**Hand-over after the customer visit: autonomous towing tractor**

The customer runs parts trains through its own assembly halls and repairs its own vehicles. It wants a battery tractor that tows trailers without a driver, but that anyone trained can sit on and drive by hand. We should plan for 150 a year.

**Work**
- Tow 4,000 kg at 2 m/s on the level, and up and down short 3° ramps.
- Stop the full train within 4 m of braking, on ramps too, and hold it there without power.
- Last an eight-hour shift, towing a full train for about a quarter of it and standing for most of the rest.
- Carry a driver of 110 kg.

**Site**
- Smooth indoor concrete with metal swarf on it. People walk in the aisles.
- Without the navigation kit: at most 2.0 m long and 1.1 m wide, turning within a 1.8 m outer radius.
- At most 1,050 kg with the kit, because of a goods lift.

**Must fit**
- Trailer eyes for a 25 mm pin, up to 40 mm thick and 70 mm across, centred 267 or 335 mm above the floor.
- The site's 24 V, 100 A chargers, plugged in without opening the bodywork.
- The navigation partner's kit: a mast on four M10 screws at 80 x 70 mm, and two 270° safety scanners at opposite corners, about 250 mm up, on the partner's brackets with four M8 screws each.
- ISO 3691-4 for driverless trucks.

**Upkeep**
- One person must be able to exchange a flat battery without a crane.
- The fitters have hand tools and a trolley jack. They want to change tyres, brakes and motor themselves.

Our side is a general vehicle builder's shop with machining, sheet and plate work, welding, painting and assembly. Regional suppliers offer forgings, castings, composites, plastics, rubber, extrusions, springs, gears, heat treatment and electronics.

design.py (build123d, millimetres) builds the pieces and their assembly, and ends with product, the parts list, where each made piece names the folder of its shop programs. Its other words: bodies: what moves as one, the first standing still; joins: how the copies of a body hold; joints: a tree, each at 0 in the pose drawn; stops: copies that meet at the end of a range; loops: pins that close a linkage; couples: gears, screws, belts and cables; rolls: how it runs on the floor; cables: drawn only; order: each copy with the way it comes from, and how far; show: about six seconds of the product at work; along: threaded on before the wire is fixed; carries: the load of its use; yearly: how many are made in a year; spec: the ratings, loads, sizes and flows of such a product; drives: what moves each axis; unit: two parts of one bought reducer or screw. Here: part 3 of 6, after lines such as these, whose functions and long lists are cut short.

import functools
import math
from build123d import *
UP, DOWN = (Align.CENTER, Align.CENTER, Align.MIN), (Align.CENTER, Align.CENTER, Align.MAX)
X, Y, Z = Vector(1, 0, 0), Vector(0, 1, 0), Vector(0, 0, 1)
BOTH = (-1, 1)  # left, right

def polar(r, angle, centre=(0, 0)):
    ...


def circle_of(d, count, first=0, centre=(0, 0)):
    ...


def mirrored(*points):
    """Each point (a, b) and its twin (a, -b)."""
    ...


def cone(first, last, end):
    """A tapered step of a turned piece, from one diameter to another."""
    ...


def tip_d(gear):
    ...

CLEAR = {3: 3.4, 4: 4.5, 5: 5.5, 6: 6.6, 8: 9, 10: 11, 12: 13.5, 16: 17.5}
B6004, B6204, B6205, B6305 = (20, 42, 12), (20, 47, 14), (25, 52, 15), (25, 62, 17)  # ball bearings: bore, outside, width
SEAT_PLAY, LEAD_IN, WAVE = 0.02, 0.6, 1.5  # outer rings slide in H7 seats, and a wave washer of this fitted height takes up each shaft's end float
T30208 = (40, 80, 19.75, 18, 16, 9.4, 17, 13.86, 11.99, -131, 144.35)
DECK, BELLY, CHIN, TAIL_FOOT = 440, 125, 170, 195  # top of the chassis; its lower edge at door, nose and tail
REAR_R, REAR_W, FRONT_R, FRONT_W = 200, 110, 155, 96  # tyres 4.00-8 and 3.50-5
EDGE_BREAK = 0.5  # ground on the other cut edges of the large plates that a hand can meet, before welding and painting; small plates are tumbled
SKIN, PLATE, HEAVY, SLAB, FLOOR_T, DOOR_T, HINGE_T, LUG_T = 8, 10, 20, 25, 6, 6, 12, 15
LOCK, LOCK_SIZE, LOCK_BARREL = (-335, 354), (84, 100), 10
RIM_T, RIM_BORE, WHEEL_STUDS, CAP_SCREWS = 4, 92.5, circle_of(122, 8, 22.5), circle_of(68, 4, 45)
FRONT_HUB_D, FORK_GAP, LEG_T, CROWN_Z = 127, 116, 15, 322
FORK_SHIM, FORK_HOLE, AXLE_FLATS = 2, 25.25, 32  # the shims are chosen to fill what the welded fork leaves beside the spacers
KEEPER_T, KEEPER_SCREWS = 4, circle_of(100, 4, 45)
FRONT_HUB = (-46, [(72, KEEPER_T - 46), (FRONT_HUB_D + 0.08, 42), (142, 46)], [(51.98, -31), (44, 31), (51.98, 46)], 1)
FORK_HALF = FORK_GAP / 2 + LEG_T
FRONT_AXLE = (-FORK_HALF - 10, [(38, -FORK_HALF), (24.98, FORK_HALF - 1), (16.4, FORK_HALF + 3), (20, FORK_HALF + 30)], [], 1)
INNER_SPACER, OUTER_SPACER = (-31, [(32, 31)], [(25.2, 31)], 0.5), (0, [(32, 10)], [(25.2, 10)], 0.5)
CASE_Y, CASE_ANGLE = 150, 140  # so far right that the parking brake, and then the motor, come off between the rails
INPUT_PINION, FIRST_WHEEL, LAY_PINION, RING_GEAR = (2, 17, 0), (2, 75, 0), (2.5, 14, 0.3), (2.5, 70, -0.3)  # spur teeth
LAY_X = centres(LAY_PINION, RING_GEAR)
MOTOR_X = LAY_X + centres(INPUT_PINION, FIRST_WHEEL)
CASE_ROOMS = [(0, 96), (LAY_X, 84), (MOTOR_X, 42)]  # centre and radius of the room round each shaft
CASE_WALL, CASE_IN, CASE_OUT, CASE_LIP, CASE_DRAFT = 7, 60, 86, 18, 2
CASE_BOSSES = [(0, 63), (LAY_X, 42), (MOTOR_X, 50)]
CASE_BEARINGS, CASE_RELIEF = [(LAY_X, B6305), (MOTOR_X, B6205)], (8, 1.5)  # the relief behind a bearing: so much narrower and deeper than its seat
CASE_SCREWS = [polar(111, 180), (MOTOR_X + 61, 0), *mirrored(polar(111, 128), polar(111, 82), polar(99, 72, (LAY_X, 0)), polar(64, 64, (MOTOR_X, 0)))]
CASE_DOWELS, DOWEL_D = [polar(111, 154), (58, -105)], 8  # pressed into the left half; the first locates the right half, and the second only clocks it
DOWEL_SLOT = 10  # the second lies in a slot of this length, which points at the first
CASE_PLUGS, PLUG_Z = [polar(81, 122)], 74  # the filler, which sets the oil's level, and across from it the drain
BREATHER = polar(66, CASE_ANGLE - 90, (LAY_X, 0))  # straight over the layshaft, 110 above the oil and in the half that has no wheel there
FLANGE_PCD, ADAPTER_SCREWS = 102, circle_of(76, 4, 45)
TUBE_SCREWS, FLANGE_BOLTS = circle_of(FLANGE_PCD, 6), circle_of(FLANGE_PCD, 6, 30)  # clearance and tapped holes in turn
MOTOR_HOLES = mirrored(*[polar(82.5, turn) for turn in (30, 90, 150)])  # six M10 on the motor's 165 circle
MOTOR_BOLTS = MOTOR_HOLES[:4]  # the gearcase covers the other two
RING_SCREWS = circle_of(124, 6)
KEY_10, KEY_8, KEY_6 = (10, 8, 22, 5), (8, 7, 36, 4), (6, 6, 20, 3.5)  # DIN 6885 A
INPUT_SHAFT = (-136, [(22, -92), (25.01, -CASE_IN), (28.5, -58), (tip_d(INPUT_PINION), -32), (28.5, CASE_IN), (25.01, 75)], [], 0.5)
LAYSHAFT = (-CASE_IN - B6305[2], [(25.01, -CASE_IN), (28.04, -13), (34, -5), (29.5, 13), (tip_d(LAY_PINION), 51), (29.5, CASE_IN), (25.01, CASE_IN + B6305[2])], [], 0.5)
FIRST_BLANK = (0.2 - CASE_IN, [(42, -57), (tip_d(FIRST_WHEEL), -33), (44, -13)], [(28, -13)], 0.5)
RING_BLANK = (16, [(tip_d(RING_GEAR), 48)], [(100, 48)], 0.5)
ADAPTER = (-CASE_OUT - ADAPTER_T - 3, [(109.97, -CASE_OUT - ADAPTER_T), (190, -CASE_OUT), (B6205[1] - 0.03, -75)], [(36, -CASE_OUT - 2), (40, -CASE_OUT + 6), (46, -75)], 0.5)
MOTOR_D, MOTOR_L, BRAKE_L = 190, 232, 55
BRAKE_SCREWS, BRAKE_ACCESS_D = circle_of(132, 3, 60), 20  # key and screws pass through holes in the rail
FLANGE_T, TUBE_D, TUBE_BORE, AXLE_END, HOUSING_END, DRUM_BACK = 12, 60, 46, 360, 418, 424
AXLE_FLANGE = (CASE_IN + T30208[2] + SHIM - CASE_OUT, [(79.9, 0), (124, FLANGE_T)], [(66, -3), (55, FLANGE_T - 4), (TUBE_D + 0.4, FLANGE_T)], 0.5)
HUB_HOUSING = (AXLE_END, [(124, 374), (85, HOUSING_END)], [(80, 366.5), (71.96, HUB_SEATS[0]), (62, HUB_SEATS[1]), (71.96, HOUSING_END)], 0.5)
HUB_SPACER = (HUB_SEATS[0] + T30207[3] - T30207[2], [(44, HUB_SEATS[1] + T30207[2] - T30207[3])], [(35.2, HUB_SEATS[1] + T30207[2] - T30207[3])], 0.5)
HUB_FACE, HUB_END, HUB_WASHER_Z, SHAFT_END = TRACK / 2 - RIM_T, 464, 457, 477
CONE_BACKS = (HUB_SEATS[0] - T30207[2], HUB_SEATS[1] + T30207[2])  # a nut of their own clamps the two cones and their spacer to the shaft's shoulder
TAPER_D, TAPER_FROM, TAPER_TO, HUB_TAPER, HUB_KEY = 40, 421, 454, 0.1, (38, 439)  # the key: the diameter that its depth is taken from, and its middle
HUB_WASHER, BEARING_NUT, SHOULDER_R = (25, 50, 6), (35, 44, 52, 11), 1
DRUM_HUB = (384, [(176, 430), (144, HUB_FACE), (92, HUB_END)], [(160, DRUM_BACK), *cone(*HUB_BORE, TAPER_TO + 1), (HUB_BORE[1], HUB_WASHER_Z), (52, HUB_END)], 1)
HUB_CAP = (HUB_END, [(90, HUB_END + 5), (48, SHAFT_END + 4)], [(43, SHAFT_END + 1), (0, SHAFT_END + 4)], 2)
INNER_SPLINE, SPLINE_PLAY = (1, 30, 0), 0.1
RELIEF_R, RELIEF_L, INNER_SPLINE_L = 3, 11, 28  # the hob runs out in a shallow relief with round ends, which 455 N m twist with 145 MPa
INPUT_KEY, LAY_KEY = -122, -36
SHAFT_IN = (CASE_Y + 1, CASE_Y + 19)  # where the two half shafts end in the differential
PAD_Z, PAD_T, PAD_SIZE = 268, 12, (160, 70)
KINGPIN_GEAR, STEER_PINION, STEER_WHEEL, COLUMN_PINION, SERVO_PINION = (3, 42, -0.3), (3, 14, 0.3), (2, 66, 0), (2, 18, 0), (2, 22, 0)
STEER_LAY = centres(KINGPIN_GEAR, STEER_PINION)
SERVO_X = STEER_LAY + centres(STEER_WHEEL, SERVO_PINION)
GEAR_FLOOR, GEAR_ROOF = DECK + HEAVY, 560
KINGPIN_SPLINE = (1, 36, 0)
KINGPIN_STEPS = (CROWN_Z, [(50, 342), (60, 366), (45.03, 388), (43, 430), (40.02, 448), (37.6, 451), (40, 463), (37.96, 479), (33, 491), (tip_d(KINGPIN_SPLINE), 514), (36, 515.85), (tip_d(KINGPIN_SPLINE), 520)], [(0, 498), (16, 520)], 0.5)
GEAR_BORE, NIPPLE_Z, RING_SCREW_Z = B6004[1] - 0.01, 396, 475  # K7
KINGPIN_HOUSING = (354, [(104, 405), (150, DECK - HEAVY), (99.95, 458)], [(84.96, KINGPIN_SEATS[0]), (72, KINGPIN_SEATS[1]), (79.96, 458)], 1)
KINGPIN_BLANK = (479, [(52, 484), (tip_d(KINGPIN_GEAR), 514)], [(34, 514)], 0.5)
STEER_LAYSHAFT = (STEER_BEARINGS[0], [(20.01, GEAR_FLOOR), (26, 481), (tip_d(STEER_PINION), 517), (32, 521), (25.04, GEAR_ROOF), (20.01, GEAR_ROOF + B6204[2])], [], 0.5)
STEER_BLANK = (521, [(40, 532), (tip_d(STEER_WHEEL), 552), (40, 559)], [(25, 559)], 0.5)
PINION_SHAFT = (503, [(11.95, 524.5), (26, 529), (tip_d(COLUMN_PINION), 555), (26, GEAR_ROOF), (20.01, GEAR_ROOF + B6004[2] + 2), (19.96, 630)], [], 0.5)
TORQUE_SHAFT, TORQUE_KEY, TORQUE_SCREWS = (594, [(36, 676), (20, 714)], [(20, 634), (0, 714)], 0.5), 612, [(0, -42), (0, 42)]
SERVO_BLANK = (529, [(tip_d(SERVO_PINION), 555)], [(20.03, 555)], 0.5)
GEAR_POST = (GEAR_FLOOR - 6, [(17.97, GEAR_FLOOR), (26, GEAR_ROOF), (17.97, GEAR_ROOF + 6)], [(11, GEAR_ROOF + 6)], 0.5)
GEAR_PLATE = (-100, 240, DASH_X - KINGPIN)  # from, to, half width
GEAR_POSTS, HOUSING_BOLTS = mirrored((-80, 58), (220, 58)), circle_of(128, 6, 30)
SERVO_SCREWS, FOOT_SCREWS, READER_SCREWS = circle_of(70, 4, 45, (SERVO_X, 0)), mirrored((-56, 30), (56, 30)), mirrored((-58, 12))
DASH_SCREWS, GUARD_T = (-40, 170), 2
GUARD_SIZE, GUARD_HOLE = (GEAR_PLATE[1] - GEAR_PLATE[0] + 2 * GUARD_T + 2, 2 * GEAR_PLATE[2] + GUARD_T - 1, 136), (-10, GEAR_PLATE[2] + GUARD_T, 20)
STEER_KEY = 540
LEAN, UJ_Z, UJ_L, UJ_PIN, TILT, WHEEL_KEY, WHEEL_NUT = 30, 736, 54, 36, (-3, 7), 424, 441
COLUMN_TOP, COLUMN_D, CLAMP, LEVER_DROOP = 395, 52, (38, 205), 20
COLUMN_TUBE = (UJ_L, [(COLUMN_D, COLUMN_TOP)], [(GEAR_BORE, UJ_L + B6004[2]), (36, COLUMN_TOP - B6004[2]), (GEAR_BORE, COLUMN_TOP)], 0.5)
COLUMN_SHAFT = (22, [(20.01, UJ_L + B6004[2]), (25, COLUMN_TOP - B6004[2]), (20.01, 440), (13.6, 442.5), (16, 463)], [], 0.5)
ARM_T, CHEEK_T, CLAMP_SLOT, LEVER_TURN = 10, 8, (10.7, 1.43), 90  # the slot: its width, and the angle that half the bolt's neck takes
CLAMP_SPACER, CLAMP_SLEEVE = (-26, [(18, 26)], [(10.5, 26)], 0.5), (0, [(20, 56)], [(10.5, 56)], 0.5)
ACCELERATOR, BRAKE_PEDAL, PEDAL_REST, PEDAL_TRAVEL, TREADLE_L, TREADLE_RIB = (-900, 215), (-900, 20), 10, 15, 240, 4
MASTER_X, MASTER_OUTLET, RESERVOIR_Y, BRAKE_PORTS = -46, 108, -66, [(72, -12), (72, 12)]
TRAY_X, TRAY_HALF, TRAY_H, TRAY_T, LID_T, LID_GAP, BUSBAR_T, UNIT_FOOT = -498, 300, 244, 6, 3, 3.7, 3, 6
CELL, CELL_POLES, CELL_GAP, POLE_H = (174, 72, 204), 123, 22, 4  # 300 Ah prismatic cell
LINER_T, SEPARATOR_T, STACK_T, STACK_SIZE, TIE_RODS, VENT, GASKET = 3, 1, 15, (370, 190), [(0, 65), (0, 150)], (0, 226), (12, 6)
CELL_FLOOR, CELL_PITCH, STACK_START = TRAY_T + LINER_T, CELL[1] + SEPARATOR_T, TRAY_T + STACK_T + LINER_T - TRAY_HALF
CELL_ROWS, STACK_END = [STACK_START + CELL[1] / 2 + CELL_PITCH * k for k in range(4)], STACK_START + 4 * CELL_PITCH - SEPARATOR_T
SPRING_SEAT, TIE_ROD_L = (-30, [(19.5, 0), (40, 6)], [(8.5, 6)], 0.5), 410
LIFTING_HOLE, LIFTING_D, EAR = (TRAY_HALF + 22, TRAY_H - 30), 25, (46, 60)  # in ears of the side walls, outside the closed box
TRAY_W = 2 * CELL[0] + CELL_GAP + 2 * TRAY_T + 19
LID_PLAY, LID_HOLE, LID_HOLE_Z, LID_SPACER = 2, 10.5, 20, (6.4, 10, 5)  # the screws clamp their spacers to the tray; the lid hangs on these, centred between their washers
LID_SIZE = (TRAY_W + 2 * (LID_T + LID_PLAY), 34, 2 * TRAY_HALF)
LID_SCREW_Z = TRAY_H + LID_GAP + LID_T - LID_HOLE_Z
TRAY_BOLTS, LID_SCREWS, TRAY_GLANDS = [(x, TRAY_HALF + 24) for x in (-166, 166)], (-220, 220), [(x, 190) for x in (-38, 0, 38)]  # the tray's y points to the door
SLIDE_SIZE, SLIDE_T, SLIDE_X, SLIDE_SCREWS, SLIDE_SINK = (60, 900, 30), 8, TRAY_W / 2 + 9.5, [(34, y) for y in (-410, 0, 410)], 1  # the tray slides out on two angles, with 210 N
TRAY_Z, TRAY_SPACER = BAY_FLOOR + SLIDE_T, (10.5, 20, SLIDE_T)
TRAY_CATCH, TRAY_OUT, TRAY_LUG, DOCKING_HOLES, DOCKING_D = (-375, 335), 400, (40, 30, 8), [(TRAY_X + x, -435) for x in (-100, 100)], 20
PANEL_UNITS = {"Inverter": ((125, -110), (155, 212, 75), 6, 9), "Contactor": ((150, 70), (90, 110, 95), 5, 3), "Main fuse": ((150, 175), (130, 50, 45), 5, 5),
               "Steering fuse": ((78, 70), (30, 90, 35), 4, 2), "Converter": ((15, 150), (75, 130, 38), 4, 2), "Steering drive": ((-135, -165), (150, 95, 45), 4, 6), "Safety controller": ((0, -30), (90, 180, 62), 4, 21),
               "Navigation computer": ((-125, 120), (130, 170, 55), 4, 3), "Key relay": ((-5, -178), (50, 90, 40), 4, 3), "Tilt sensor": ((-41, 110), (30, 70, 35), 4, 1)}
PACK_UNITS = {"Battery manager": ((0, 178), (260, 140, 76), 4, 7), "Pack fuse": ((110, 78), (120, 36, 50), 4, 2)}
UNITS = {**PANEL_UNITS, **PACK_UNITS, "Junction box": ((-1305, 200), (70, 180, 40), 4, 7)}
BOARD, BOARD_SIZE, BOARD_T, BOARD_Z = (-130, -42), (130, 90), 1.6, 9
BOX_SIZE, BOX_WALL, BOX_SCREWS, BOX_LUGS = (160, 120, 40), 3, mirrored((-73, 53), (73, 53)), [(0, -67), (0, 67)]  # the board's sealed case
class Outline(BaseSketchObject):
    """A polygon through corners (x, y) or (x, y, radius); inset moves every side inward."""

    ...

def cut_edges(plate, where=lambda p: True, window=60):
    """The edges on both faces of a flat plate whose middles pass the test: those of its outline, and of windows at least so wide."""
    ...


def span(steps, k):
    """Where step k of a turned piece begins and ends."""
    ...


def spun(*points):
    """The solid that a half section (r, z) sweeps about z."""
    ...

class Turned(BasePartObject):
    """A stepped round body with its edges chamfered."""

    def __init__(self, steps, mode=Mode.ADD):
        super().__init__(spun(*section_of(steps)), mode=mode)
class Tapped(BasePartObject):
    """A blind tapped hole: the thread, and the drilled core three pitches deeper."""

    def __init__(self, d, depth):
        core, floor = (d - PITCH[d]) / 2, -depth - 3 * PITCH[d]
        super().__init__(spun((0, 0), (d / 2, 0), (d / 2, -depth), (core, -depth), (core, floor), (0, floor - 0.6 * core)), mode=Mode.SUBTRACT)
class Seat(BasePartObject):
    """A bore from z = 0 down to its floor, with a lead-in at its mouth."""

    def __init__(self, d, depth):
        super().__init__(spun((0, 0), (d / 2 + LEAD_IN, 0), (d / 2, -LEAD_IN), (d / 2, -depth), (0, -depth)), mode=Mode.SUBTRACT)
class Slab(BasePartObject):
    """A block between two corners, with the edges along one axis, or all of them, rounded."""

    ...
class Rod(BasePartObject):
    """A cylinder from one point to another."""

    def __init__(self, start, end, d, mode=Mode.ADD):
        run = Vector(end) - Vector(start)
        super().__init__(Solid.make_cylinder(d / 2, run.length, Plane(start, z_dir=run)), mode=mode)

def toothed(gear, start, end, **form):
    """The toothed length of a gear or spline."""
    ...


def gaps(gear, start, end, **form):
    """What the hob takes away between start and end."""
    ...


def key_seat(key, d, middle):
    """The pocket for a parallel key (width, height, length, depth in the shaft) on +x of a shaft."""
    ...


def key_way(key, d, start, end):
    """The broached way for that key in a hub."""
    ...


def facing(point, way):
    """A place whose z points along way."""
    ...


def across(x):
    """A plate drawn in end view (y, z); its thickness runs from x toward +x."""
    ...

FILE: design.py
def make_lock_housing():
    """A flush pocket with the barrel in its upper part and a finger pull below."""
    with BuildPart() as housing:
        with BuildSketch():
            RectangleRounded(*LOCK_SIZE, 12)
        extrude(amount=2)
        with BuildSketch():
            RectangleRounded(LOCK_SIZE[0] - 10, LOCK_SIZE[1] - 10, 8)
        extrude(amount=-30)
        with BuildSketch(Plane.XY.offset(2)):
            RectangleRounded(LOCK_SIZE[0] - 16, LOCK_SIZE[1] - 16, 6)
        extrude(amount=-14, mode=Mode.SUBTRACT)
        Slab((-30, -38, -26), (30, -18, 0), 4, Axis.Z, mode=Mode.SUBTRACT)
        with Locations((0, LOCK_BARREL)):
            Hole(8.05)
    return housing.part


def make_lock_plug():
    with BuildPart() as plug:
        add(spun((0, -32), (11, -32), (11, -30.1), (8, -30.1), (8, -11.9), (14, -11.9), (13, -5, 2), (7, -4), (7, -1), (0, -1)))
        Slab((-4, -4, -37), (4, 4, -32))
        Slab((-1.2, -4, -10), (1.2, 4, 0), mode=Mode.SUBTRACT)
    return plug.part


def make_lock_cam():
    with BuildPart() as cam:
        Slab((-10, -9, -36), (58, 9, -32), 6, Axis.Z)
        Slab((-4, -4, -37), (4, 4, -32), mode=Mode.SUBTRACT)
    return cam.part


def make_lock_clamp():
    """The frame that holds the housing from behind the door."""
    with BuildPart() as frame:
        with BuildSketch(Plane.XY.offset(-DOOR_T)):
            RectangleRounded(LOCK_SIZE[0] + 4, LOCK_SIZE[1] + 4, 12)
            RectangleRounded(LOCK_SIZE[0] - 10, LOCK_SIZE[1] - 10, 8, mode=Mode.SUBTRACT)
        extrude(amount=-6)
    return frame.part


# ================================================================ rear axle
def case_plan(grow, z):
    """The outline round the three gear rooms, grown all round."""
    (_, r0), (x1, r1), (x2, r2) = CASE_ROOMS
    a, b = math.degrees(math.acos((r0 - r1) / x1)), math.degrees(math.acos((r1 - r2) / (x2 - x1)))
    at = lambda k, angle: polar(CASE_ROOMS[k][1] + grow, angle, (CASE_ROOMS[k][0], 0))
    with BuildSketch(Plane.XY.offset(z), mode=Mode.PRIVATE) as plan:
        with BuildLine():
            ThreePointArc(at(0, a), at(0, 180), at(0, -a))
            ThreePointArc(at(2, b), at(2, 0), at(2, -b))
            for way in BOTH:
                Line(at(0, way * a), at(1, way * a))
                ThreePointArc(at(1, way * a), at(1, way * (a + b) / 2), at(1, way * b))
                Line(at(1, way * b), at(2, way * b))
        make_face()
    return plan.sketch


def case_hollow(stock):
    """The gear rooms, and the cored hole for the differential's bearing."""
    with BuildPart(mode=Mode.PRIVATE) as room:
        extrude(case_plan(math.tan(math.radians(CASE_DRAFT)) * stock, -stock), amount=CASE_IN + stock, taper=CASE_DRAFT)
        fillet(room.faces().sort_by(Axis.Z)[-1].edges(), 3)
        with Locations((0, 0, CASE_IN)):
            Cone(37, 35, CASE_OUT + stock - CASE_IN, align=UP)
    return room.part


@functools.cache
def gearcase_casting(stock=0):
    """One pattern serves both halves: the joint lies on z = 0, and stock stands on the faces that are machined."""
    slope, roof = math.tan(math.radians(CASE_DRAFT)), CASE_IN + CASE_WALL + 1
    with BuildPart() as half:
        extrude(case_plan(CASE_WALL + 1 + slope * stock, -stock), amount=roof + stock, taper=CASE_DRAFT)
        fillet(half.faces().sort_by(Axis.Z)[-1].edges(), 8)
        for x, r in CASE_BOSSES[:2]:
            with Locations((x, 0, CASE_IN - 10)):
                Cone(r + 1, r + 1 - slope * (CASE_OUT + stock - CASE_IN + 10), CASE_OUT + stock - CASE_IN + 10, align=UP)
        with Locations((MOTOR_X, 0, -stock)):
            Cone(CASE_BOSSES[2][1] + 3 + slope * stock, CASE_BOSSES[2][1] + 3 - slope * (CASE_OUT + stock), CASE_OUT + 2 * stock, align=UP)
        for x, y in CASE_SCREWS + mirrored(*CASE_DOWELS):
            with Locations((x, y, -stock)):
                Cone(13 + slope * stock, 13 - slope * (CASE_LIP + 2), CASE_LIP + 2 + stock, align=UP)
        for x, y in mirrored(*CASE_PLUGS, BREATHER):
            with Locations((x, y, CASE_IN - 5)):
                Cone(15, 15 - slope * (PLUG_Z - CASE_IN + 7), PLUG_Z - CASE_IN + 7, align=UP)
        for x, turns in ((0, (-160, -85, 0, 85, 160)), (LAY_X, (-80, 0, 80))):  # ribs from the bosses outward
            with BuildPart(mode=Mode.PRIVATE) as rib:
                for z, wide, reach in ((roof - 4, 9, 92 if x == 0 else 78), (roof + 11, 6, 70 if x == 0 else 56)):
                    with BuildSketch(Plane.XY.offset(z)):
                        Rectangle(reach, wide, align=(Align.MIN, Align.CENTER))
                loft()
            add([Pos(x, 0) * Rot(0, 0, turn) * rib.part for turn in turns])
        add(case_hollow(stock), mode=Mode.SUBTRACT)
    return half.part


def case_seats(hand):
    """Place, diameter and floor of each ball bearing's seat; those of the right half (hand 1) take a wave washer too."""
    return [(x, size[1] + SEAT_PLAY, CASE_IN + size[2] + WAVE * (hand > 0)) for x, size in CASE_BEARINGS]


def round_dowels(hand):
    """The dowels that sit in reamed holes of that half."""
    return [(x, hand * y) for x, y in (CASE_DOWELS if hand < 0 else CASE_DOWELS[:1])]


def dowel_slot():
    """On the right half's joint."""
    first, second = map(Vector, CASE_DOWELS)
    with BuildSketch(Plane(second, x_dir=second - first, z_dir=Z), mode=Mode.PRIVATE) as slot:
        SlotOverall(DOWEL_SLOT, DOWEL_D)
    return slot.sketch


def gearcase_half(hand):
    """The bores that both halves have; hand is -1 for the one that is turned over."""
    with BuildPart(mode=Mode.PRIVATE) as half:
        add(gearcase_casting())
        for x, d, floor in [(0, T30208[1] + SEAT_PLAY, CASE_OUT), *case_seats(hand)]:
            with Locations(facing((x, 0, CASE_IN), -Z)):
                Seat(d, floor - CASE_IN)
        for x, d, floor in case_seats(hand):
            Rod((x, 0, 0), (x, 0, floor + CASE_RELIEF[1]), round(d) - CASE_RELIEF[0], mode=Mode.SUBTRACT)
        with Locations(*[facing((x, y, 0), -Z) for x, y in round_dowels(hand)]):
            Seat(DOWEL_D, CASE_LIP + 2)
        with Locations(*[(x, hand * y, CASE_OUT) for x, y in circle_of(FLANGE_PCD, 6, CASE_ANGLE - 90)]):
            Tapped(10, 16)
    return half.part


def make_gearcase_right():
    with BuildPart() as half:
        add(gearcase_half(1))
        extrude(dowel_slot(), amount=CASE_LIP + 2, mode=Mode.SUBTRACT)
        chamfer([e for e in half.edges(Select.LAST).group_by(Axis.Z)[0] if math.dist(tuple(e.center())[:2], CASE_DOWELS[1]) < DOWEL_SLOT], LEAD_IN)
        for x, y in CASE_SCREWS:
            Rod((x, y, 0), (x, y, CASE_LIP), CLEAR[8], mode=Mode.SUBTRACT)
            Rod((x, y, CASE_LIP), (x, y, CASE_OUT), 14, mode=Mode.SUBTRACT)
        for x, y in [*mirrored(*CASE_PLUGS), BREATHER]:
            Rod((x, y, CASE_IN - 2), (x, y, CASE_OUT), 12, mode=Mode.SUBTRACT)
            Rod((x, y, PLUG_Z), (x, y, CASE_OUT), 22, mode=Mode.SUBTRACT)
    return half.part


def make_gearcase_left():
    with BuildPart() as half:
        add(gearcase_half(-1))
        Rod((MOTOR_X, 0, 0), (MOTOR_X, 0, CASE_OUT), B6205[1] + SEAT_PLAY, mode=Mode.SUBTRACT)
        for d, points in ((8, CASE_SCREWS), (DOWEL_D, round_dowels(-1))):  # countersunk where they come out of the lugs
            with Locations(*[(x, y, CASE_LIP + 2) for x, y in points]):
                Seat(d, CASE_LIP + 2)
        with Locations(*[(MOTOR_X + x, y, CASE_OUT) for x, y in ADAPTER_SCREWS]):
            Tapped(8, 14)
    return half.part


def make_breather():
    """A swivel elbow on a hollow screw; its stack, with baffle and cap, stands along +x."""
    with BuildPart() as breather:
        add(socket(17, 4, 4))
        Turned((-12, [(12, 1), (16, 18)], [], 0.5))
        with Locations(facing((0, 0, 11), X)):
            Turned((0, [(10, 40), (16, 56)], [], 1))
        Rod((0, 0, -12), (0, 0, 14), 6, mode=Mode.SUBTRACT)
        Rod((0, 0, 11), (52, 0, 11), 5, mode=Mode.SUBTRACT)
        Rod((47, -9, 11), (47, 9, 11), 2, mode=Mode.SUBTRACT)
    return breather.part


def make_motor_adapter():
    """Its spigots centre the motor on the input bearing, and it carries the input seal."""
    with BuildPart() as adapter:
        Turned(ADAPTER)
        with Locations(*MOTOR_BOLTS):
            Hole(CLEAR[10] / 2)
        with Locations(*[facing((x, y, ADAPTER[0]), -Z) for x, y in ADAPTER_SCREWS]):
            CounterBoreHole(CLEAR[8] / 2, 7, 9, 40)
    return adapter.part


def make_input_shaft():
    with BuildPart() as shaft:
        Turned(INPUT_SHAFT)
        add(gaps(INPUT_PINION, *span(INPUT_SHAFT, 3)), mode=Mode.SUBTRACT)
        add(key_seat(KEY_6, 22, INPUT_KEY), mode=Mode.SUBTRACT)
    return shaft.part


def make_layshaft():
    with BuildPart() as shaft:
        Turned(LAYSHAFT)
        add(gaps(LAY_PINION, *span(LAYSHAFT, 4)), mode=Mode.SUBTRACT)
        add(key_seat(KEY_8, 28, LAY_KEY), mode=Mode.SUBTRACT)
    return shaft.part


def hobbed_gear(steps, gear):
    """The teeth are cut in the blank's largest step."""
    with BuildPart(mode=Mode.PRIVATE) as wheel:
        Turned(steps)
        add(gaps(gear, *span(steps, steps[1].index(max(steps[1])))), mode=Mode.SUBTRACT)
    return wheel.part


def keyed_gear(steps, gear, key):
    with BuildPart() as wheel:
        add(hobbed_gear(steps, gear))
        add(key_way(key, round(steps[2][0][0]), steps[0], steps[1][-1][1]), mode=Mode.SUBTRACT)
    return wheel.part


def make_first_wheel():
    return keyed_gear(FIRST_BLANK, FIRST_WHEEL, KEY_8)


def make_ring_gear():
    with BuildPart() as wheel:
        add(hobbed_gear(RING_BLANK, RING_GEAR))
        with Locations(*RING_SCREWS):
            Hole(5)
    return wheel.part


def make_differential_case():
    """Bought with its bevel gears, whose teeth aren't drawn"""
    with BuildPart() as case:
        Turned((-79, [(40.01, -CASE_IN), (50, -30), (96, 4), (144, RING_BLANK[0]), (99.97, 50), (50, CASE_IN), (40.01, 79)], [(33, -24), (44.2, 3), (76, 17), (44.2, 44), (33, 79)], 0.5))
        with Locations(*RING_SCREWS):
            Hole(CLEAR[10] / 2)
        Rod((-45, 0, 10), (45, 0, 10), 12)  # the cross pin of its two pinions
        for way in BOTH:
            with Locations(facing((way * 38.5, 0, 10), X * -way)):
                Cone(6.9, 6.5, 14, align=UP)
    return case.part


def make_side_gear():
    with BuildPart() as gear:
        Turned((0, [(44, 26.8)], [], 1))
        add(toothed(INNER_SPLINE, 0, 27, backlash=0), mode=Mode.SUBTRACT)
    return gear.part


def half_shaft_steps(side):
    """From the differential (z = 0 is the tractor's middle): spline, the bearing nut's thread, journal, seal land, taper and the hub nut's thread."""
    inner, outer = CONE_BACKS
    return side * SHAFT_IN[side > 0], [(tip_d(INNER_SPLINE), inner - 13), (35, inner - 2), (32.6, inner + 1), (35.03, outer), *cone(42.6, 45, outer + 2), (45, TAPER_FROM),
                                       *cone(TAPER_D, round(TAPER_D - HUB_TAPER * (TAPER_TO - TAPER_FROM), 2), TAPER_TO), (21.6, TAPER_TO + 4), (24, SHAFT_END)], [], 0.5


def half_shaft_spline(side):
    start = side * SHAFT_IN[side > 0]
    return start, start + INNER_SPLINE_L


def half_shaft_relief(side):
    """Diameter, start and end of the relief's floor, just under the spline's roots."""
    start = half_shaft_spline(side)[1]
    return round(tip_d(INNER_SPLINE) - 4.6, 1), start, start + RELIEF_L


def half_shaft(side):
    d, start, end = half_shaft_relief(side)
    with BuildPart() as shaft:
        Turned(half_shaft_steps(side))
        for z in (CONE_BACKS[1], TAPER_FROM):
            fillet(shaft.edges().filter_by(GeomType.CIRCLE).filter_by_position(Axis.Z, z - 0.1, z + 0.1).sort_by(SortBy.RADIUS)[0], SHOULDER_R)
        add(spun((d / 2, start - RELIEF_R, RELIEF_R), (d, start - RELIEF_R), (d, end + RELIEF_R), (d / 2, end + RELIEF_R, RELIEF_R)), mode=Mode.SUBTRACT)
        add(gaps(INNER_SPLINE, *half_shaft_spline(side), backlash=SPLINE_PLAY), mode=Mode.SUBTRACT)
        add(key_seat(KEY_10, *HUB_KEY), mode=Mode.SUBTRACT)
    return shaft.part


def make_left_half_shaft():
    return half_shaft(-1)


def make_right_half_shaft():
    return half_shaft(1)


def tube_span(side):
    return side * CASE_Y + CASE_OUT + FLANGE_T - 4, AXLE_END - FLANGE_T + 4


def axle_tube(side):
    start, end = tube_span(side)
    with BuildPart() as tube:
        Turned((0, [(TUBE_D, end - start)], [(TUBE_BORE, end - start)], 0))
    return tube.part


def make_left_axle_tube():
    return axle_tube(-1)


def make_right_axle_tube():
    return axle_tube(1)

def make_axle_flange():
    with BuildPart() as flange:
        Turned(AXLE_FLANGE)
        with Locations(*TUBE_SCREWS):
            Hole(CLEAR[10] / 2)
        with Locations(*FLANGE_BOLTS):
            Hole(5)
    return flange.part


def make_saddle():
    with BuildPart() as saddle:
        with BuildSketch():
            Outline((-35, 6, 2), (35, 6, 2), (35, PAD_Z - REAR_R), (-35, PAD_Z - REAR_R))
            Circle(TUBE_D / 2, mode=Mode.SUBTRACT)
            with Locations((0, FLANGE_PCD / 2)):  # the top flange screw goes in through here
                Circle(8.5, mode=Mode.SUBTRACT)
        extrude(amount=HEAVY)
    return saddle.part


def make_hub_housing():
    with BuildPart() as housing:
        Turned(HUB_HOUSING)
        with Locations(*[(x, y, AXLE_END) for x, y in FLANGE_BOLTS]):
            Hole(CLEAR[10] / 2)
    return housing.part


def make_hub_spacer():
    """Ground to the length that leaves the two bearings free of play when the nut is tight."""
    with BuildPart() as spacer:
        Turned(HUB_SPACER)
    return spacer.part


def hub_spline(spline):
    """The broach's outline: straight flanks that clear the shaft's teeth."""
    module, teeth, _ = spline
    pitch = module * teeth / 2
    corners = ((pitch - module, -1.05), (pitch, -0.8), (pitch + 1.15 * module, -0.38), (pitch + 1.15 * module, 0.38), (pitch, 0.8), (pitch - module, 1.05))
    return [polar(r, 360 * k / teeth + math.degrees(half / r)) for k in range(teeth) for r, half in corners]


def make_drum_hub():
    with BuildPart() as hub:
        Turned(DRUM_HUB)
        add(key_way(KEY_10, HUB_KEY[0], DRUM_BACK, HUB_WASHER_Z), mode=Mode.SUBTRACT)
        for x, y in WHEEL_STUDS:
            Rod((x, y, DRUM_BACK), (x, y, HUB_FACE), 12, mode=Mode.SUBTRACT)
        with Locations(*[(x, y, HUB_END) for x, y in CAP_SCREWS]):
            Tapped(8, 14)
    return hub.part


def make_hub_cap():
    with BuildPart() as cap:
        Turned(HUB_CAP)
        with Locations(*[(x, y, HUB_END) for x, y in CAP_SCREWS]):
            Hole(CLEAR[8] / 2)
    return cap.part


def make_drum_brake():
    """Backplate, two lined shoes, wheel cylinder and anchor; +x is up."""
    back = HUB_HOUSING[1][0][1]
    with BuildPart() as brake:
        Turned((back, [(184, back + 3), (130, back + 9)], [(85.4, back + 9)], 0.5))
        with BuildSketch(Plane.XY.offset(back + 12)):
            Circle(79.6)
            Circle(68, mode=Mode.SUBTRACT)
            Rectangle(200, 56, mode=Mode.SUBTRACT)
        extrude(amount=34)
        Rod((64, -20, back + 26), (64, 20, back + 26), 25)
        Rod((68, -33, back + 26), (68, 33, back + 26), 8)
        Slab((56, -12, back + 3), (72, 12, back + 26))
        Slab((-70, -34, back + 3), (-58, 34, back + 36), 3, Axis.Z)
        for x, y in BRAKE_PORTS:  # hose and cross pipe on the right; cross pipe and bleed screw on the left
            Rod((x, y, back), (x, y, back - 12), 12)
        for x, y in FLANGE_BOLTS:
            Rod((x, y, back), (x, y, back + 10), CLEAR[10], mode=Mode.SUBTRACT)
    return brake.part


def make_traction_motor():
    """Finned axle motor with a 110 recess in its face; z = 0 is that face, and the terminal box lies toward +y."""
    with BuildPart() as motor:
        add(spun((55, 0), (MOTOR_D / 2, 0), (MOTOR_D / 2, 24, 3), (82, 28), (82, MOTOR_L - 28), (92, MOTOR_L - 24, 3), (88, MOTOR_L, 4), (17.6, MOTOR_L), (17.6, MOTOR_L - 22), (48, MOTOR_L - 22), (48, 24), (17.6, 24), (17.6, 3.5), (55, 3.5)))
        with BuildSketch(Plane.XY.offset(32)):
            with PolarLocations(86, 24, 7.5):
                Rectangle(17, 4)
        extrude(amount=MOTOR_L - 64)
        Slab((-48, 74, 60), (48, 132, 160), 8, Axis.Y)
        for x in (-30, 0, 30):  # glands over the three phase studs
            Rod((x, 132, 110), (x, 146, 110), 24)
        for x in (-20, 20):  # plugs of the two encoders and the temperature probe
            Rod((x, 108, 160), (x, 108, 172), 15)
        with Locations(*[facing((-x, y, 0), -Z) for x, y in MOTOR_HOLES]):
            Hole(5, 20)
        with Locations(*[(x, y, MOTOR_L) for x, y in BRAKE_SCREWS]):
            Hole(3, 16)
    return motor.part


def make_traction_rotor():
    """Its drive end is hollow and keyed, and its tail carries the brake's disc."""
    with BuildPart() as rotor:
        Turned((4, [(35, 24.2), (95, MOTOR_L - 22.2), (35, MOTOR_L), (20, MOTOR_L + 24)], [(22, 38), (0, MOTOR_L + 24)], 0.5))
        add(key_way(KEY_6, 22, 4, 38), mode=Mode.SUBTRACT)
        Slab((6, -3, MOTOR_L + 2), (12.5, 3, MOTOR_L + 20))
    return rotor.part


def make_parking_brake():
    with BuildPart() as brake:
        Turned((0, [(148, BRAKE_L)], [(116, 12), (42, BRAKE_L)], 1))
        Slab((-6, 72, 24), (6, 122, 32), 2, Axis.Y)  # hand release
        with Locations(*[(x, y, BRAKE_L) for x, y in BRAKE_SCREWS]):
            CounterBoreHole(3.2, 5.5, 7, BRAKE_L)
    return brake.part


def make_parking_disc():
    with BuildPart() as disc:
        Turned((0.2, [(114, 11.8), (40, 22)], [(20, 22)], 0.5))
        Slab((0, -3, 0), (12.8, 3, 22), mode=Mode.SUBTRACT)
    return disc.part


# ================================================================ steering
def make_front_hub():
    with BuildPart() as hub:
        Turned(FRONT_HUB)
        with Locations(*[facing((x, y, FRONT_HUB[0] + KEEPER_T), -Z) for x, y in KEEPER_SCREWS]):
            Tapped(6, 15)
    return hub.part


def make_front_axle():
    with BuildPart() as axle:
        Turned(FRONT_AXLE)
        add(socket(AXLE_FLATS, FRONT_AXLE[1][-1][1], FRONT_AXLE[1][-1][1] - FRONT_AXLE[0]), mode=Mode.INTERSECT)
    return axle.part


def make_inner_spacer():
    with BuildPart() as spacer:
        Turned(INNER_SPACER)
    return spacer.part


def make_outer_spacer():
    with BuildPart() as spacer:
        Turned(OUTER_SPACER)
    return spacer.part


def make_fork_leg():
    with BuildPart() as leg:
        with BuildSketch():
            Outline((-34, -34, 32), (34, -34, 32), (46, CROWN_Z - FRONT_R), (-46, CROWN_Z - FRONT_R))
            Circle(FORK_HOLE / 2, mode=Mode.SUBTRACT)
        extrude(amount=LEG_T)
    return leg.part


def make_fork_crown():
    """Its tongue meets the two stops just outside the controller's range."""
    half = FORK_HALF + 3
    with BuildPart() as crown:
        with BuildSketch():
            Outline((-62, -half, 20), (62, -half, 20), (62, -HEAVY / 2, 10), (118, -HEAVY / 2, 4), (118, HEAVY / 2, 4), (62, HEAVY / 2, 10), (62, half, 20), (-62, half, 20))
            Circle(25.15, mode=Mode.SUBTRACT)
        extrude(amount=HEAVY)
    return crown.part


def make_kingpin():
    with BuildPart() as pin:
        Turned(KINGPIN_STEPS)
        add(gaps(KINGPIN_SPLINE, span(KINGPIN_STEPS, 9)[0], KINGPIN_STEPS[1][-1][1], backlash=SPLINE_PLAY), mode=Mode.SUBTRACT)
    return pin.part


def nipple_place():
    """On the front of the kingpin's housing, between its bearings."""
    return facing((0, -KINGPIN_HOUSING[1][0][0] / 2, NIPPLE_Z), -Y)


def make_kingpin_housing():
    with BuildPart() as housing:
        Turned(KINGPIN_HOUSING)
        with Locations(*[(x, y, DECK) for x, y in HOUSING_BOLTS]):
            Hole(5)
        with Locations(nipple_place()):
            Hole(3, 20)
    return housing.part


def make_kingpin_gear():
    with BuildPart() as wheel:
        add(hobbed_gear(KINGPIN_BLANK, KINGPIN_GEAR))
        with BuildSketch(Plane.XY.offset(KINGPIN_BLANK[0])):
            Outline(*hub_spline(KINGPIN_SPLINE))
        extrude(amount=KINGPIN_BLANK[1][-1][1] - KINGPIN_BLANK[0], mode=Mode.SUBTRACT)
    return wheel.part


def make_steering_layshaft():
    with BuildPart() as shaft:
        Turned(STEER_LAYSHAFT)
        add(gaps(STEER_PINION, *span(STEER_LAYSHAFT, 2)), mode=Mode.SUBTRACT)
        add(key_seat(KEY_8, 25, STEER_KEY), mode=Mode.SUBTRACT)
    return shaft.part


def make_steering_spur():
    return keyed_gear(STEER_BLANK, STEER_WHEEL, KEY_8)


def make_servo_pinion():
    return keyed_gear(SERVO_BLANK, SERVO_PINION, KEY_6)


def make_pinion_shaft():
    with BuildPart() as shaft:
        Turned(PINION_SHAFT)
        add(gaps(COLUMN_PINION, *span(PINION_SHAFT, 2)), mode=Mode.SUBTRACT)
        add(key_seat(KEY_6, 20, TORQUE_KEY), mode=Mode.SUBTRACT)
    return shaft.part


def make_torque_shaft():
    """A keyed hub and a stub for the joint's yoke; the torsion bar between them isn't drawn"""
    with BuildPart() as shaft:
        Turned(TORQUE_SHAFT)
        add(key_way(KEY_6, 20, TORQUE_SHAFT[0], TORQUE_SHAFT[2][0][1]), mode=Mode.SUBTRACT)
        Rod((-15, 0, UJ_Z - UJ_PIN), (15, 0, UJ_Z - UJ_PIN), 6, mode=Mode.SUBTRACT)
        Rod((0, 0, TORQUE_KEY), (0, 20, TORQUE_KEY), 6, mode=Mode.SUBTRACT)
    return shaft.part


def make_torque_sensor():
    """Stands on the column's foot and reads the twist of its shaft without touching it."""
    foot = GEAR_ROOF + HEAVY + CHEEK_T
    with BuildPart() as sensor:
        Turned((foot, [(48, 636), (62, 670)], [], 1))
        Slab((-12, -50, foot), (12, 50, foot + 5), 8, Axis.Z)
        Rod((0, -25, 653), (0, -36, 653), 15)  # its socket
        Rod((0, 0, foot), (0, 0, 670), TORQUE_SHAFT[1][0][0] + 0.4, mode=Mode.SUBTRACT)
        Rod((0, 0, TORQUE_KEY), (0, 30, TORQUE_KEY), 10, mode=Mode.SUBTRACT)  # for the hub's set screw
        for x, y in TORQUE_SCREWS:
            Rod((x, y, foot), (x, y, foot + 5), CLEAR[5], mode=Mode.SUBTRACT)
    return sensor.part


def gear_plate(seat):
    """What the two plates share; z = 0 is the face toward the gears, and the plate lies below it. seat: the depth of the layshaft's bearing seat."""
    start, end, half = GEAR_PLATE
    with BuildPart(mode=Mode.PRIVATE) as plate:
        Slab((start, -half, -HEAVY), (end, half, 0), 12, Axis.Z)
        with Locations(*GEAR_POSTS):
            Hole(CLEAR[10] / 2)
            Seat(18, 7)
        with Locations((STEER_LAY, 0)):
            Hole(20)
            Seat(B6204[1] + SEAT_PLAY, seat)
        with Locations(*[facing((x, side * half, -HEAVY / 2), Y * side) for x in DASH_SCREWS for side in BOTH]):  # for the dash and the guard
            Tapped(6, 12)
    return plate.part


def make_lower_gear_plate():
    with BuildPart() as plate:
        add(gear_plate(B6204[2]))
        Hole(50)
        for d, points in ((CLEAR[10], HOUSING_BOLTS), (4, READER_SCREWS)):
            with Locations(*points):
                Hole(d / 2)
    return plate.part


def make_upper_gear_plate():
    """Lies turned over."""
    with BuildPart() as plate:
        add(gear_plate(B6204[2] + WAVE))
        Hole(18)
        Seat(GEAR_BORE, B6004[2])
        for d, points in ((60, [(SERVO_X, 0)]), (CLEAR[6], SERVO_SCREWS), (8, FOOT_SCREWS)):
            with Locations(*points):
                Hole(d / 2)
    return plate.part


def make_gear_guard():
    """Closes the three sides of the steering gear that the dash leaves open; z = 0 is its front."""
    with BuildPart() as guard:
        add(channel(*GUARD_SIZE, GUARD_T))
        with Locations(*[(x, y, GUARD_T) for x, y in guard_screws()]):
            Hole(CLEAR[6] / 2, GUARD_T)
        Rod((GUARD_SIZE[0] / 2 - 5, *GUARD_HOLE[:2]), (GUARD_SIZE[0] / 2, *GUARD_HOLE[:2]), GUARD_HOLE[2], mode=Mode.SUBTRACT)
    return guard.part


def guard_screws():
    return [(sum(GEAR_PLATE[:2]) / 2 - x, side * (GEAR_ROOF - GEAR_FLOOR + HEAVY) / 2) for x in DASH_SCREWS for side in BOTH]


def make_gear_post():
    with BuildPart() as post:
        Turned(GEAR_POST)
    return post.part


def make_steering_motor():
    """Servo motor on an 80 mm planetary gearbox; z = 0 is its face, and the shaft points down."""
    with BuildPart() as motor:
        Turned((-3, [(59.97, 0), (82, 84)], [(20.2, 40), (0, 84)], 1))
        Slab((-40, -40, 84), (40, 40, 200), 10, Axis.Z)
        Turned((200, [(66, 226)], [], 3))
        for y in (-16, 16):  # power and encoder sockets
            Rod((38, y, 180), (56, y, 180), 18)
        with Locations(*[facing((x - SERVO_X, y, 0), -Z) for x, y in SERVO_SCREWS]):
            Hole(3, 14)
    return motor.part


def make_steering_output():
    foot = SERVO_BLANK[0] - GEAR_ROOF - HEAVY
    with BuildPart() as shaft:
        Turned((foot + 0.5, [(20, foot + 26), (25, -3.2), (20, 39.8)], [(6, foot + 16), (0, 39.8)], 0.5))
        add(key_seat(KEY_6, 20, foot + 13), mode=Mode.SUBTRACT)
    return shaft.part


def make_encoder_ring():
    with BuildPart() as ring:
        Turned((463, [(64, 471), (50, 479)], [(38, 479)], 0.5))
        Rod((0, 0, RING_SCREW_Z), (0, 26, RING_SCREW_Z), 4, mode=Mode.SUBTRACT)
    return ring.part


def make_encoder_reader():
    with BuildPart() as reader:
        Slab((-65, -18, GEAR_FLOOR), (-32.3, 18, GEAR_FLOOR + 14), 2, Axis.Z)
        with Locations(*[(x, y, GEAR_FLOOR) for x, y in READER_SCREWS]):
            Hole(CLEAR[4] / 2)
    return reader.part


def make_column_foot():
    with BuildPart() as foot:
        with BuildSketch():
            RectangleRounded(140, 120, 10)
            Circle(18, mode=Mode.SUBTRACT)
        extrude(amount=CHEEK_T)
        with Locations(*FOOT_SCREWS):
            Hole(CLEAR[8] / 2)
        with Locations(*TORQUE_SCREWS):
            Hole(2.5)
    return foot.part


def on_column(x, z):
    """A point of the column in side view, measured from the universal joint."""
    return polar(math.hypot(x, z), math.degrees(math.atan2(z, x)) - LEAN)


def make_column_cheek():
    """In side view, about the tilt pivot; the clamp bolt's square neck runs in its slot."""
    foot = GEAR_ROOF + HEAVY + CHEEK_T - UJ_Z
    (width, neck), middle = CLAMP_SLOT, math.degrees(math.atan2(*on_column(*CLAMP)[::-1]))
    with BuildPart() as cheek:
        with BuildSketch():
            Outline((-50, foot), (50, foot), (50, 10, 60), (*on_column(CLAMP[0] + 46, CLAMP[1] - 35), 30), (*on_column(CLAMP[0] + 46, CLAMP[1] + 7), 14), (*on_column(CLAMP[0] - 36, CLAMP[1] + 24), 15), (-30, 15, 40))
            with Locations((0, 0), (0, -UJ_PIN)):  # the pivot, and a way in for the lower yoke's pin
                Circle(5.1, mode=Mode.SUBTRACT)
            with BuildLine():
                inner, outer = [CenterArc((0, 0), math.hypot(*CLAMP) + side * width / 2, middle - TILT[1] - neck, TILT[1] - TILT[0] + 2 * neck) for side in BOTH]
                for end in (0, 1):
                    Line(inner @ end, outer @ end)
            make_face(mode=Mode.SUBTRACT)
        extrude(amount=CHEEK_T)
        chamfer(cut_edges(cheek), EDGE_BREAK)
    return cheek.part


def make_column_arm():
    with BuildPart() as arm:
        with BuildSketch():
            Outline((-16, -16, 15), (16, -16, 15), (CLAMP[0] + 13, CLAMP[1] - 15, 30), (CLAMP[0] + 13, CLAMP[1] + 15, 10), (-12, CLAMP[1] + 15, 6))
        extrude(amount=ARM_T)
        Hole(4)
        with Locations(CLAMP):
            Hole(5.25)
    return arm.part


def make_column_tube():
    with BuildPart() as tube:
        Turned(COLUMN_TUBE)
    return tube.part


def make_column_shaft():
    with BuildPart() as shaft:
        Turned(COLUMN_SHAFT)
        add(key_seat(KEY_6, 20, WHEEL_KEY), mode=Mode.SUBTRACT)
        Rod((-15, 0, UJ_PIN), (15, 0, UJ_PIN), 6, mode=Mode.SUBTRACT)
    return shaft.part


def make_clamp_spacer():
    with BuildPart() as spacer:
        Turned(CLAMP_SPACER)
    return spacer.part


def make_clamp_sleeve():
    with BuildPart() as sleeve:
        Turned(CLAMP_SLEEVE)
    return sleeve.part


def make_clamp_bolt():
    """Carriage bolt M10 x 160."""
    with BuildPart() as bolt:
        add(spun((0, -160), (4.1, -160), (5, -159.1), (5, -128), (4.5, -128), (4.5, 0), (12, 0), (12, 1), (6, 5, 14), (0, 5)))
        Slab((-5, -5, -6), (5, 5, 0), 0.6, Axis.Z)
    return bolt.part


def make_joint_yoke():
    """Half of a universal joint with 20 mm bores; its ears lie on x."""
    with BuildPart() as yoke:
        Turned((-8, [(40, UJ_L - 3), (26, UJ_L)], [(0, 21), (20, UJ_L)], 0.5))
        with BuildSketch(Plane.YZ):
            Outline((-7, -7, 7), (7, -7, 7), (7, 14), (20, 24), (20, UJ_L), (-20, UJ_L), (-20, 24), (-7, 14))
        extrude(amount=25, both=True, mode=Mode.INTERSECT)
        Slab((-13, -25, -10), (13, 25, 19), mode=Mode.SUBTRACT)
        Rod((-25, 0, 0), (25, 0, 0), 8.1, mode=Mode.SUBTRACT)
        Rod((-25, 0, UJ_PIN), (25, 0, UJ_PIN), 6, mode=Mode.SUBTRACT)
    return yoke.part


def make_joint_cross():
    with BuildPart() as cross:
        for way in (X, Y):
            Rod(way * -19, way * 19, 8)
            Rod(way * -12.9, way * 12.9, 11)
        Sphere(8)
    return cross.part


def make_pedal_base():
    """About the treadle's heel pin, which lies along y."""
    down = math.radians(PEDAL_TRAVEL - PEDAL_REST)
    with BuildPart() as base:
        Slab((-124, -36, -18), (44, 36, -12), 8, Axis.Z)
        for side in BOTH:
            Slab((-14, side * 22, -12), (14, side * 30, 10), 6, Axis.Y)
        Rod((0, -30, 0), (0, 30, 0), 8)
        Slab((-84, -16, -12), (-44, 16, TREADLE_RIB / math.cos(down) - 84 * math.tan(down) - 0.05), 5, Axis.Z)  # sensor, return spring and end stop
        with Locations((32, 0), (-112, 0)):
            Hole(CLEAR[6] / 2)
    return base.part


def make_brake_base():
    """With a wing through which the reservoir's filler stands."""
    with BuildPart() as base:
        add(make_pedal_base())
        Slab((MASTER_X - 40, RESERVOIR_Y - 36, -18), (MASTER_X + 40, 0, -12), 8, Axis.Z)
        with Locations((MASTER_X, RESERVOIR_Y)):
            Hole(16)
    return base.part


def make_treadle():
    with BuildPart() as treadle:
        with Locations(Rot(0, PEDAL_REST, 0)):
            Slab((-TREADLE_L, -40, 12), (-22, 40, 19), 12, Axis.Z)
            Slab((-100, -21.8, TREADLE_RIB), (6, 21.8, 12), 3, Axis.Y)
            Slab((-TREADLE_L + 20, -21.8, 8), (-22, 21.8, 12))
            for x in range(12 - TREADLE_L, -32, 16):
                Slab((x, -32, 19), (x + 7, 32, 22))
        Rod((0, -21.8, 0), (0, 21.8, 0), 18)
        Rod((0, -30, 0), (0, 30, 0), 8.1, mode=Mode.SUBTRACT)
    return treadle.part


def make_master_cylinder():
    """Hangs under the brake treadle's base, with its reservoir."""
    with BuildPart() as cylinder:
        with Locations((MASTER_X, 0)):
            Slab((-22, RESERVOIR_Y, -34), (22, 18, -18), 4, Axis.Z)
            Rod((0, 0, -34), (0, 0, -122), 36)
            Rod((0, 0, -MASTER_OUTLET), (28, 0, -MASTER_OUTLET), 14)
            Rod((0, RESERVOIR_Y, -18), (0, RESERVOIR_Y, -80), 50)
            Rod((0, RESERVOIR_Y, -18), (0, RESERVOIR_Y, 2), 30)
    return cylinder.part


def make_reservoir_cap():
    with BuildPart() as cap:
        Turned((-10, [(38, 6)], [(30, 2), (0, 6)], 1))
    return cap.part


# ================================================================ battery and controllers
def channel(width, height, length, t):
    """Sheet bent to a U that opens toward +z and runs along y."""
    with BuildPart(mode=Mode.PRIVATE) as bent:
        with BuildSketch(Plane.XZ):
            corners = [(-width / 2, 0, 2.5 * t), (width / 2, 0, 2.5 * t), (width / 2, height + 4 * t), (-width / 2, height + 4 * t)]
            Outline(*corners)
            Outline(*corners, inset=t, mode=Mode.SUBTRACT)
            Rectangle(width, 2 * height, mode=Mode.INTERSECT)
        extrude(amount=length / 2, both=True)
    return bent.part


def tray_tongue():
    """By this the tray is drawn out, and bolted down."""
    with BuildSketch(mode=Mode.PRIVATE) as tongue:
        Outline((-182, TRAY_HALF), (-182, TRAY_HALF + 44, 12), (-75, TRAY_HALF + 90, 30), (75, TRAY_HALF + 90, 30), (182, TRAY_HALF + 44, 12), (182, TRAY_HALF))
        with Locations((0, TRAY_HALF + 52)):
            SlotOverall(120, 36, mode=Mode.SUBTRACT)
    return tongue.sketch


def tray_ears():
    """The two lifting ears of a side wall, in its own view: y of the tray, and height."""
    reach, high = EAR
    with BuildSketch(mode=Mode.PRIVATE) as ears:
        for side in BOTH:
            Outline((side * TRAY_HALF, TRAY_H - high - 10), (side * (TRAY_HALF + reach), TRAY_H - high + 6, 15), (side * (TRAY_HALF + reach), TRAY_H, 20), (side * TRAY_HALF, TRAY_H))
            with Locations((side * LIFTING_HOLE[0], LIFTING_HOLE[1])):
                Circle(LIFTING_D / 2, mode=Mode.SUBTRACT)
    return ears.sketch


def make_battery_tray():
    with BuildPart() as tray:
        add(channel(TRAY_W, TRAY_H, 2 * TRAY_HALF, TRAY_T))
        extrude(tray_tongue(), amount=TRAY_T, dir=Z)
        for x in (-TRAY_W / 2, TRAY_W / 2 - TRAY_T):
            extrude(across(x) * tray_ears(), amount=TRAY_T, dir=X)
        with Locations(*TRAY_BOLTS):
            Hole(CLEAR[10] / 2)
        with Locations(*unit_holes(*PACK_UNITS)):
            Hole(2)
        for y in LID_SCREWS:
            Rod((-TRAY_W, y, LID_SCREW_Z), (TRAY_W, y, LID_SCREW_Z), 6, mode=Mode.SUBTRACT)
    return tray.part


def make_tray_lug():
    """Welded to the tray's rear wall; its edge on x = 0 meets the catch."""
    length, height, thick = TRAY_LUG
    with BuildPart() as lug:
        Slab((0, -height / 2, 0), (length, height / 2, thick), 4, Axis.Z)
    return lug.part


def slide_spacers():
    """Where a tray bolt passes through a slide, in a steel spacer; at both ends, so that one slide serves both sides."""
    x, y = TRAY_BOLTS[1]
    return mirrored((SLIDE_X - x, y))


def make_battery_slide():
    """An angle that carries and guides one edge of the tray; its corner lies on y."""
    width, length, height = SLIDE_SIZE
    with BuildPart() as slide:
        with BuildSketch(Plane.XZ):
            Outline((0, 0), (width, 0), (width, SLIDE_T), (SLIDE_T, SLIDE_T), (SLIDE_T, height), (0, height))
        extrude(amount=length / 2, both=True)
        with Locations(*[(x, y, SLIDE_T) for x, y in SLIDE_SCREWS]):
            CounterSinkHole(CLEAR[6] / 2, 6.75 + SLIDE_SINK, counter_sink_angle=90)
        with Locations(*slide_spacers()):
            Hole(TRAY_SPACER[1] / 2 + 0.25)
    return slide.part


def tray_end(*holes):
    """holes: a diameter and its places."""
    half = TRAY_W / 2 - TRAY_T
    with BuildPart() as end:
        with BuildSketch():
            Outline((-half, TRAY_T, 1.5 * TRAY_T + 1), (half, TRAY_T, 1.5 * TRAY_T + 1), (half, TRAY_H), (-half, TRAY_H))
            for d, points in holes:
                with Locations(*points):
                    Circle(d / 2, mode=Mode.SUBTRACT)
        extrude(amount=TRAY_T)
    return end.part


def make_tray_end():
    return tray_end((8, TIE_RODS), (12, [VENT]))


def make_gland_end():
    return tray_end((25.5, TRAY_GLANDS))


def stack_plate(thickness, foot=4, height=STACK_SIZE[1]):
    """Lies across both rows of cells; the tie rods pass between the rows."""
    with BuildPart() as plate:
        with BuildSketch():
            with Locations((0, CELL_FLOOR + foot + height / 2)):
                RectangleRounded(STACK_SIZE[0], height, foot + 2)
            with Locations(*TIE_RODS):
                Circle(CLEAR[8] / 2, mode=Mode.SUBTRACT)
        extrude(amount=thickness)
    return plate.part


def make_cell_clamp():
    return stack_plate(STACK_T)


def make_cell_pad():
    return stack_plate(LINER_T)


def make_cell_separator():
    """Keeps the cans of two cells apart over their whole face."""
    return stack_plate(SEPARATOR_T, 0, CELL[2] + 2)


def make_spring_seat():
    """Centres a spring on its tie rod."""
    with BuildPart() as seat:
        Turned(SPRING_SEAT)
    return seat.part


def make_cell_mat():
    """Keeps the cells' cans off the tray."""
    with BuildPart() as mat:
        with BuildSketch():
            RectangleRounded(STACK_SIZE[0], STACK_END - STACK_START, 4)
        extrude(amount=LINER_T)
    return mat.part


def make_lid_gasket():
    """Drawn free: the lid squeezes it by about a third."""
    with BuildPart() as gasket:
        with BuildSketch():
            Rectangle(TRAY_W - 1, 2 * TRAY_HALF)
            Rectangle(TRAY_W - 1 - 2 * GASKET[0], 2 * (TRAY_HALF - GASKET[0]), mode=Mode.SUBTRACT)
        extrude(amount=GASKET[1])
    return gasket.part


def make_battery_vent():
    with BuildPart() as vent:
        add(socket(16, 5, 5))
        add(spun((0, -TRAY_T), (6, -TRAY_T), (6, 5), (7.5, 5), (7.5, 9, 2), (0, 9)))
    return vent.part


def make_battery_lid():
    """Lies turned over."""
    with BuildPart() as lid:
        add(channel(*LID_SIZE, LID_T))
        for y in LID_SCREWS:
            Rod((-TRAY_W, y, LID_HOLE_Z), (TRAY_W, y, LID_HOLE_Z), LID_HOLE, mode=Mode.SUBTRACT)
    return lid.part


def make_cell():
    with BuildPart() as cell:
        Slab((-CELL[0] / 2, -CELL[1] / 2, 0), (CELL[0] / 2, CELL[1] / 2, CELL[2]), 3, Axis.Z)
        for x in (-CELL_POLES / 2, CELL_POLES / 2):
            Rod((x, 0, CELL[2]), (x, 0, CELL[2] + POLE_H), 18)
            Rod((x, 0, CELL[2] - 7), (x, 0, CELL[2] + POLE_H), 6, mode=Mode.SUBTRACT)
    return cell.part


def make_busbar():
    """Copper foils, welded solid at the ends; the bow between them gives as the cells swell."""
    half = CELL_PITCH / 2 + 13
    with BuildPart() as bar:
        with BuildSketch(Plane.XZ):
            bow = [(-half - 10, -10), (half + 10, -10), (half + 10, BUSBAR_T), (16, BUSBAR_T, 4), (0, BUSBAR_T + 12, 9), (-16, BUSBAR_T, 4), (-half - 10, BUSBAR_T)]
            Outline(*bow)
            Outline(*bow, inset=BUSBAR_T, mode=Mode.SUBTRACT)
            with Locations((0, -1)):
                Rectangle(2 * half, 20, align=(Align.CENTER, Align.MIN), mode=Mode.INTERSECT)
        extrude(amount=13, both=True)
        with Locations((-CELL_PITCH / 2, 0), (CELL_PITCH / 2, 0)):
            Hole(CLEAR[6] / 2)
    return bar.part


def make_cable_lug():
    with BuildPart() as lug:
        Slab((-10, -10, 0), (10, 24, BUSBAR_T), 4, Axis.Z)
        Rod((0, 20, 7), (0, 44, 7), 14)
        Hole(CLEAR[6] / 2)
    return lug.part


def unit_screws(name):
    """Two diagonal corners; four on the inverter."""
    _, (length, width, _), d, _ = UNITS[name]
    corners = mirrored((1.5 * d - length / 2, width / 2 - 1.5 * d), (length / 2 - 1.5 * d, width / 2 - 1.5 * d))
    return corners if name == "Inverter" else corners[::3]


def unit_holes(*names):
    return [(UNITS[name][0][0] + x, UNITS[name][0][1] + y) for name in names for x, y in unit_screws(name)]


def panel_holes(d):
    return unit_holes(*[name for name in PANEL_UNITS if UNITS[name][2] == d]) + [(BOARD[0] + x, BOARD[1] + y) for x, y in BOX_LUGS if d == 4]
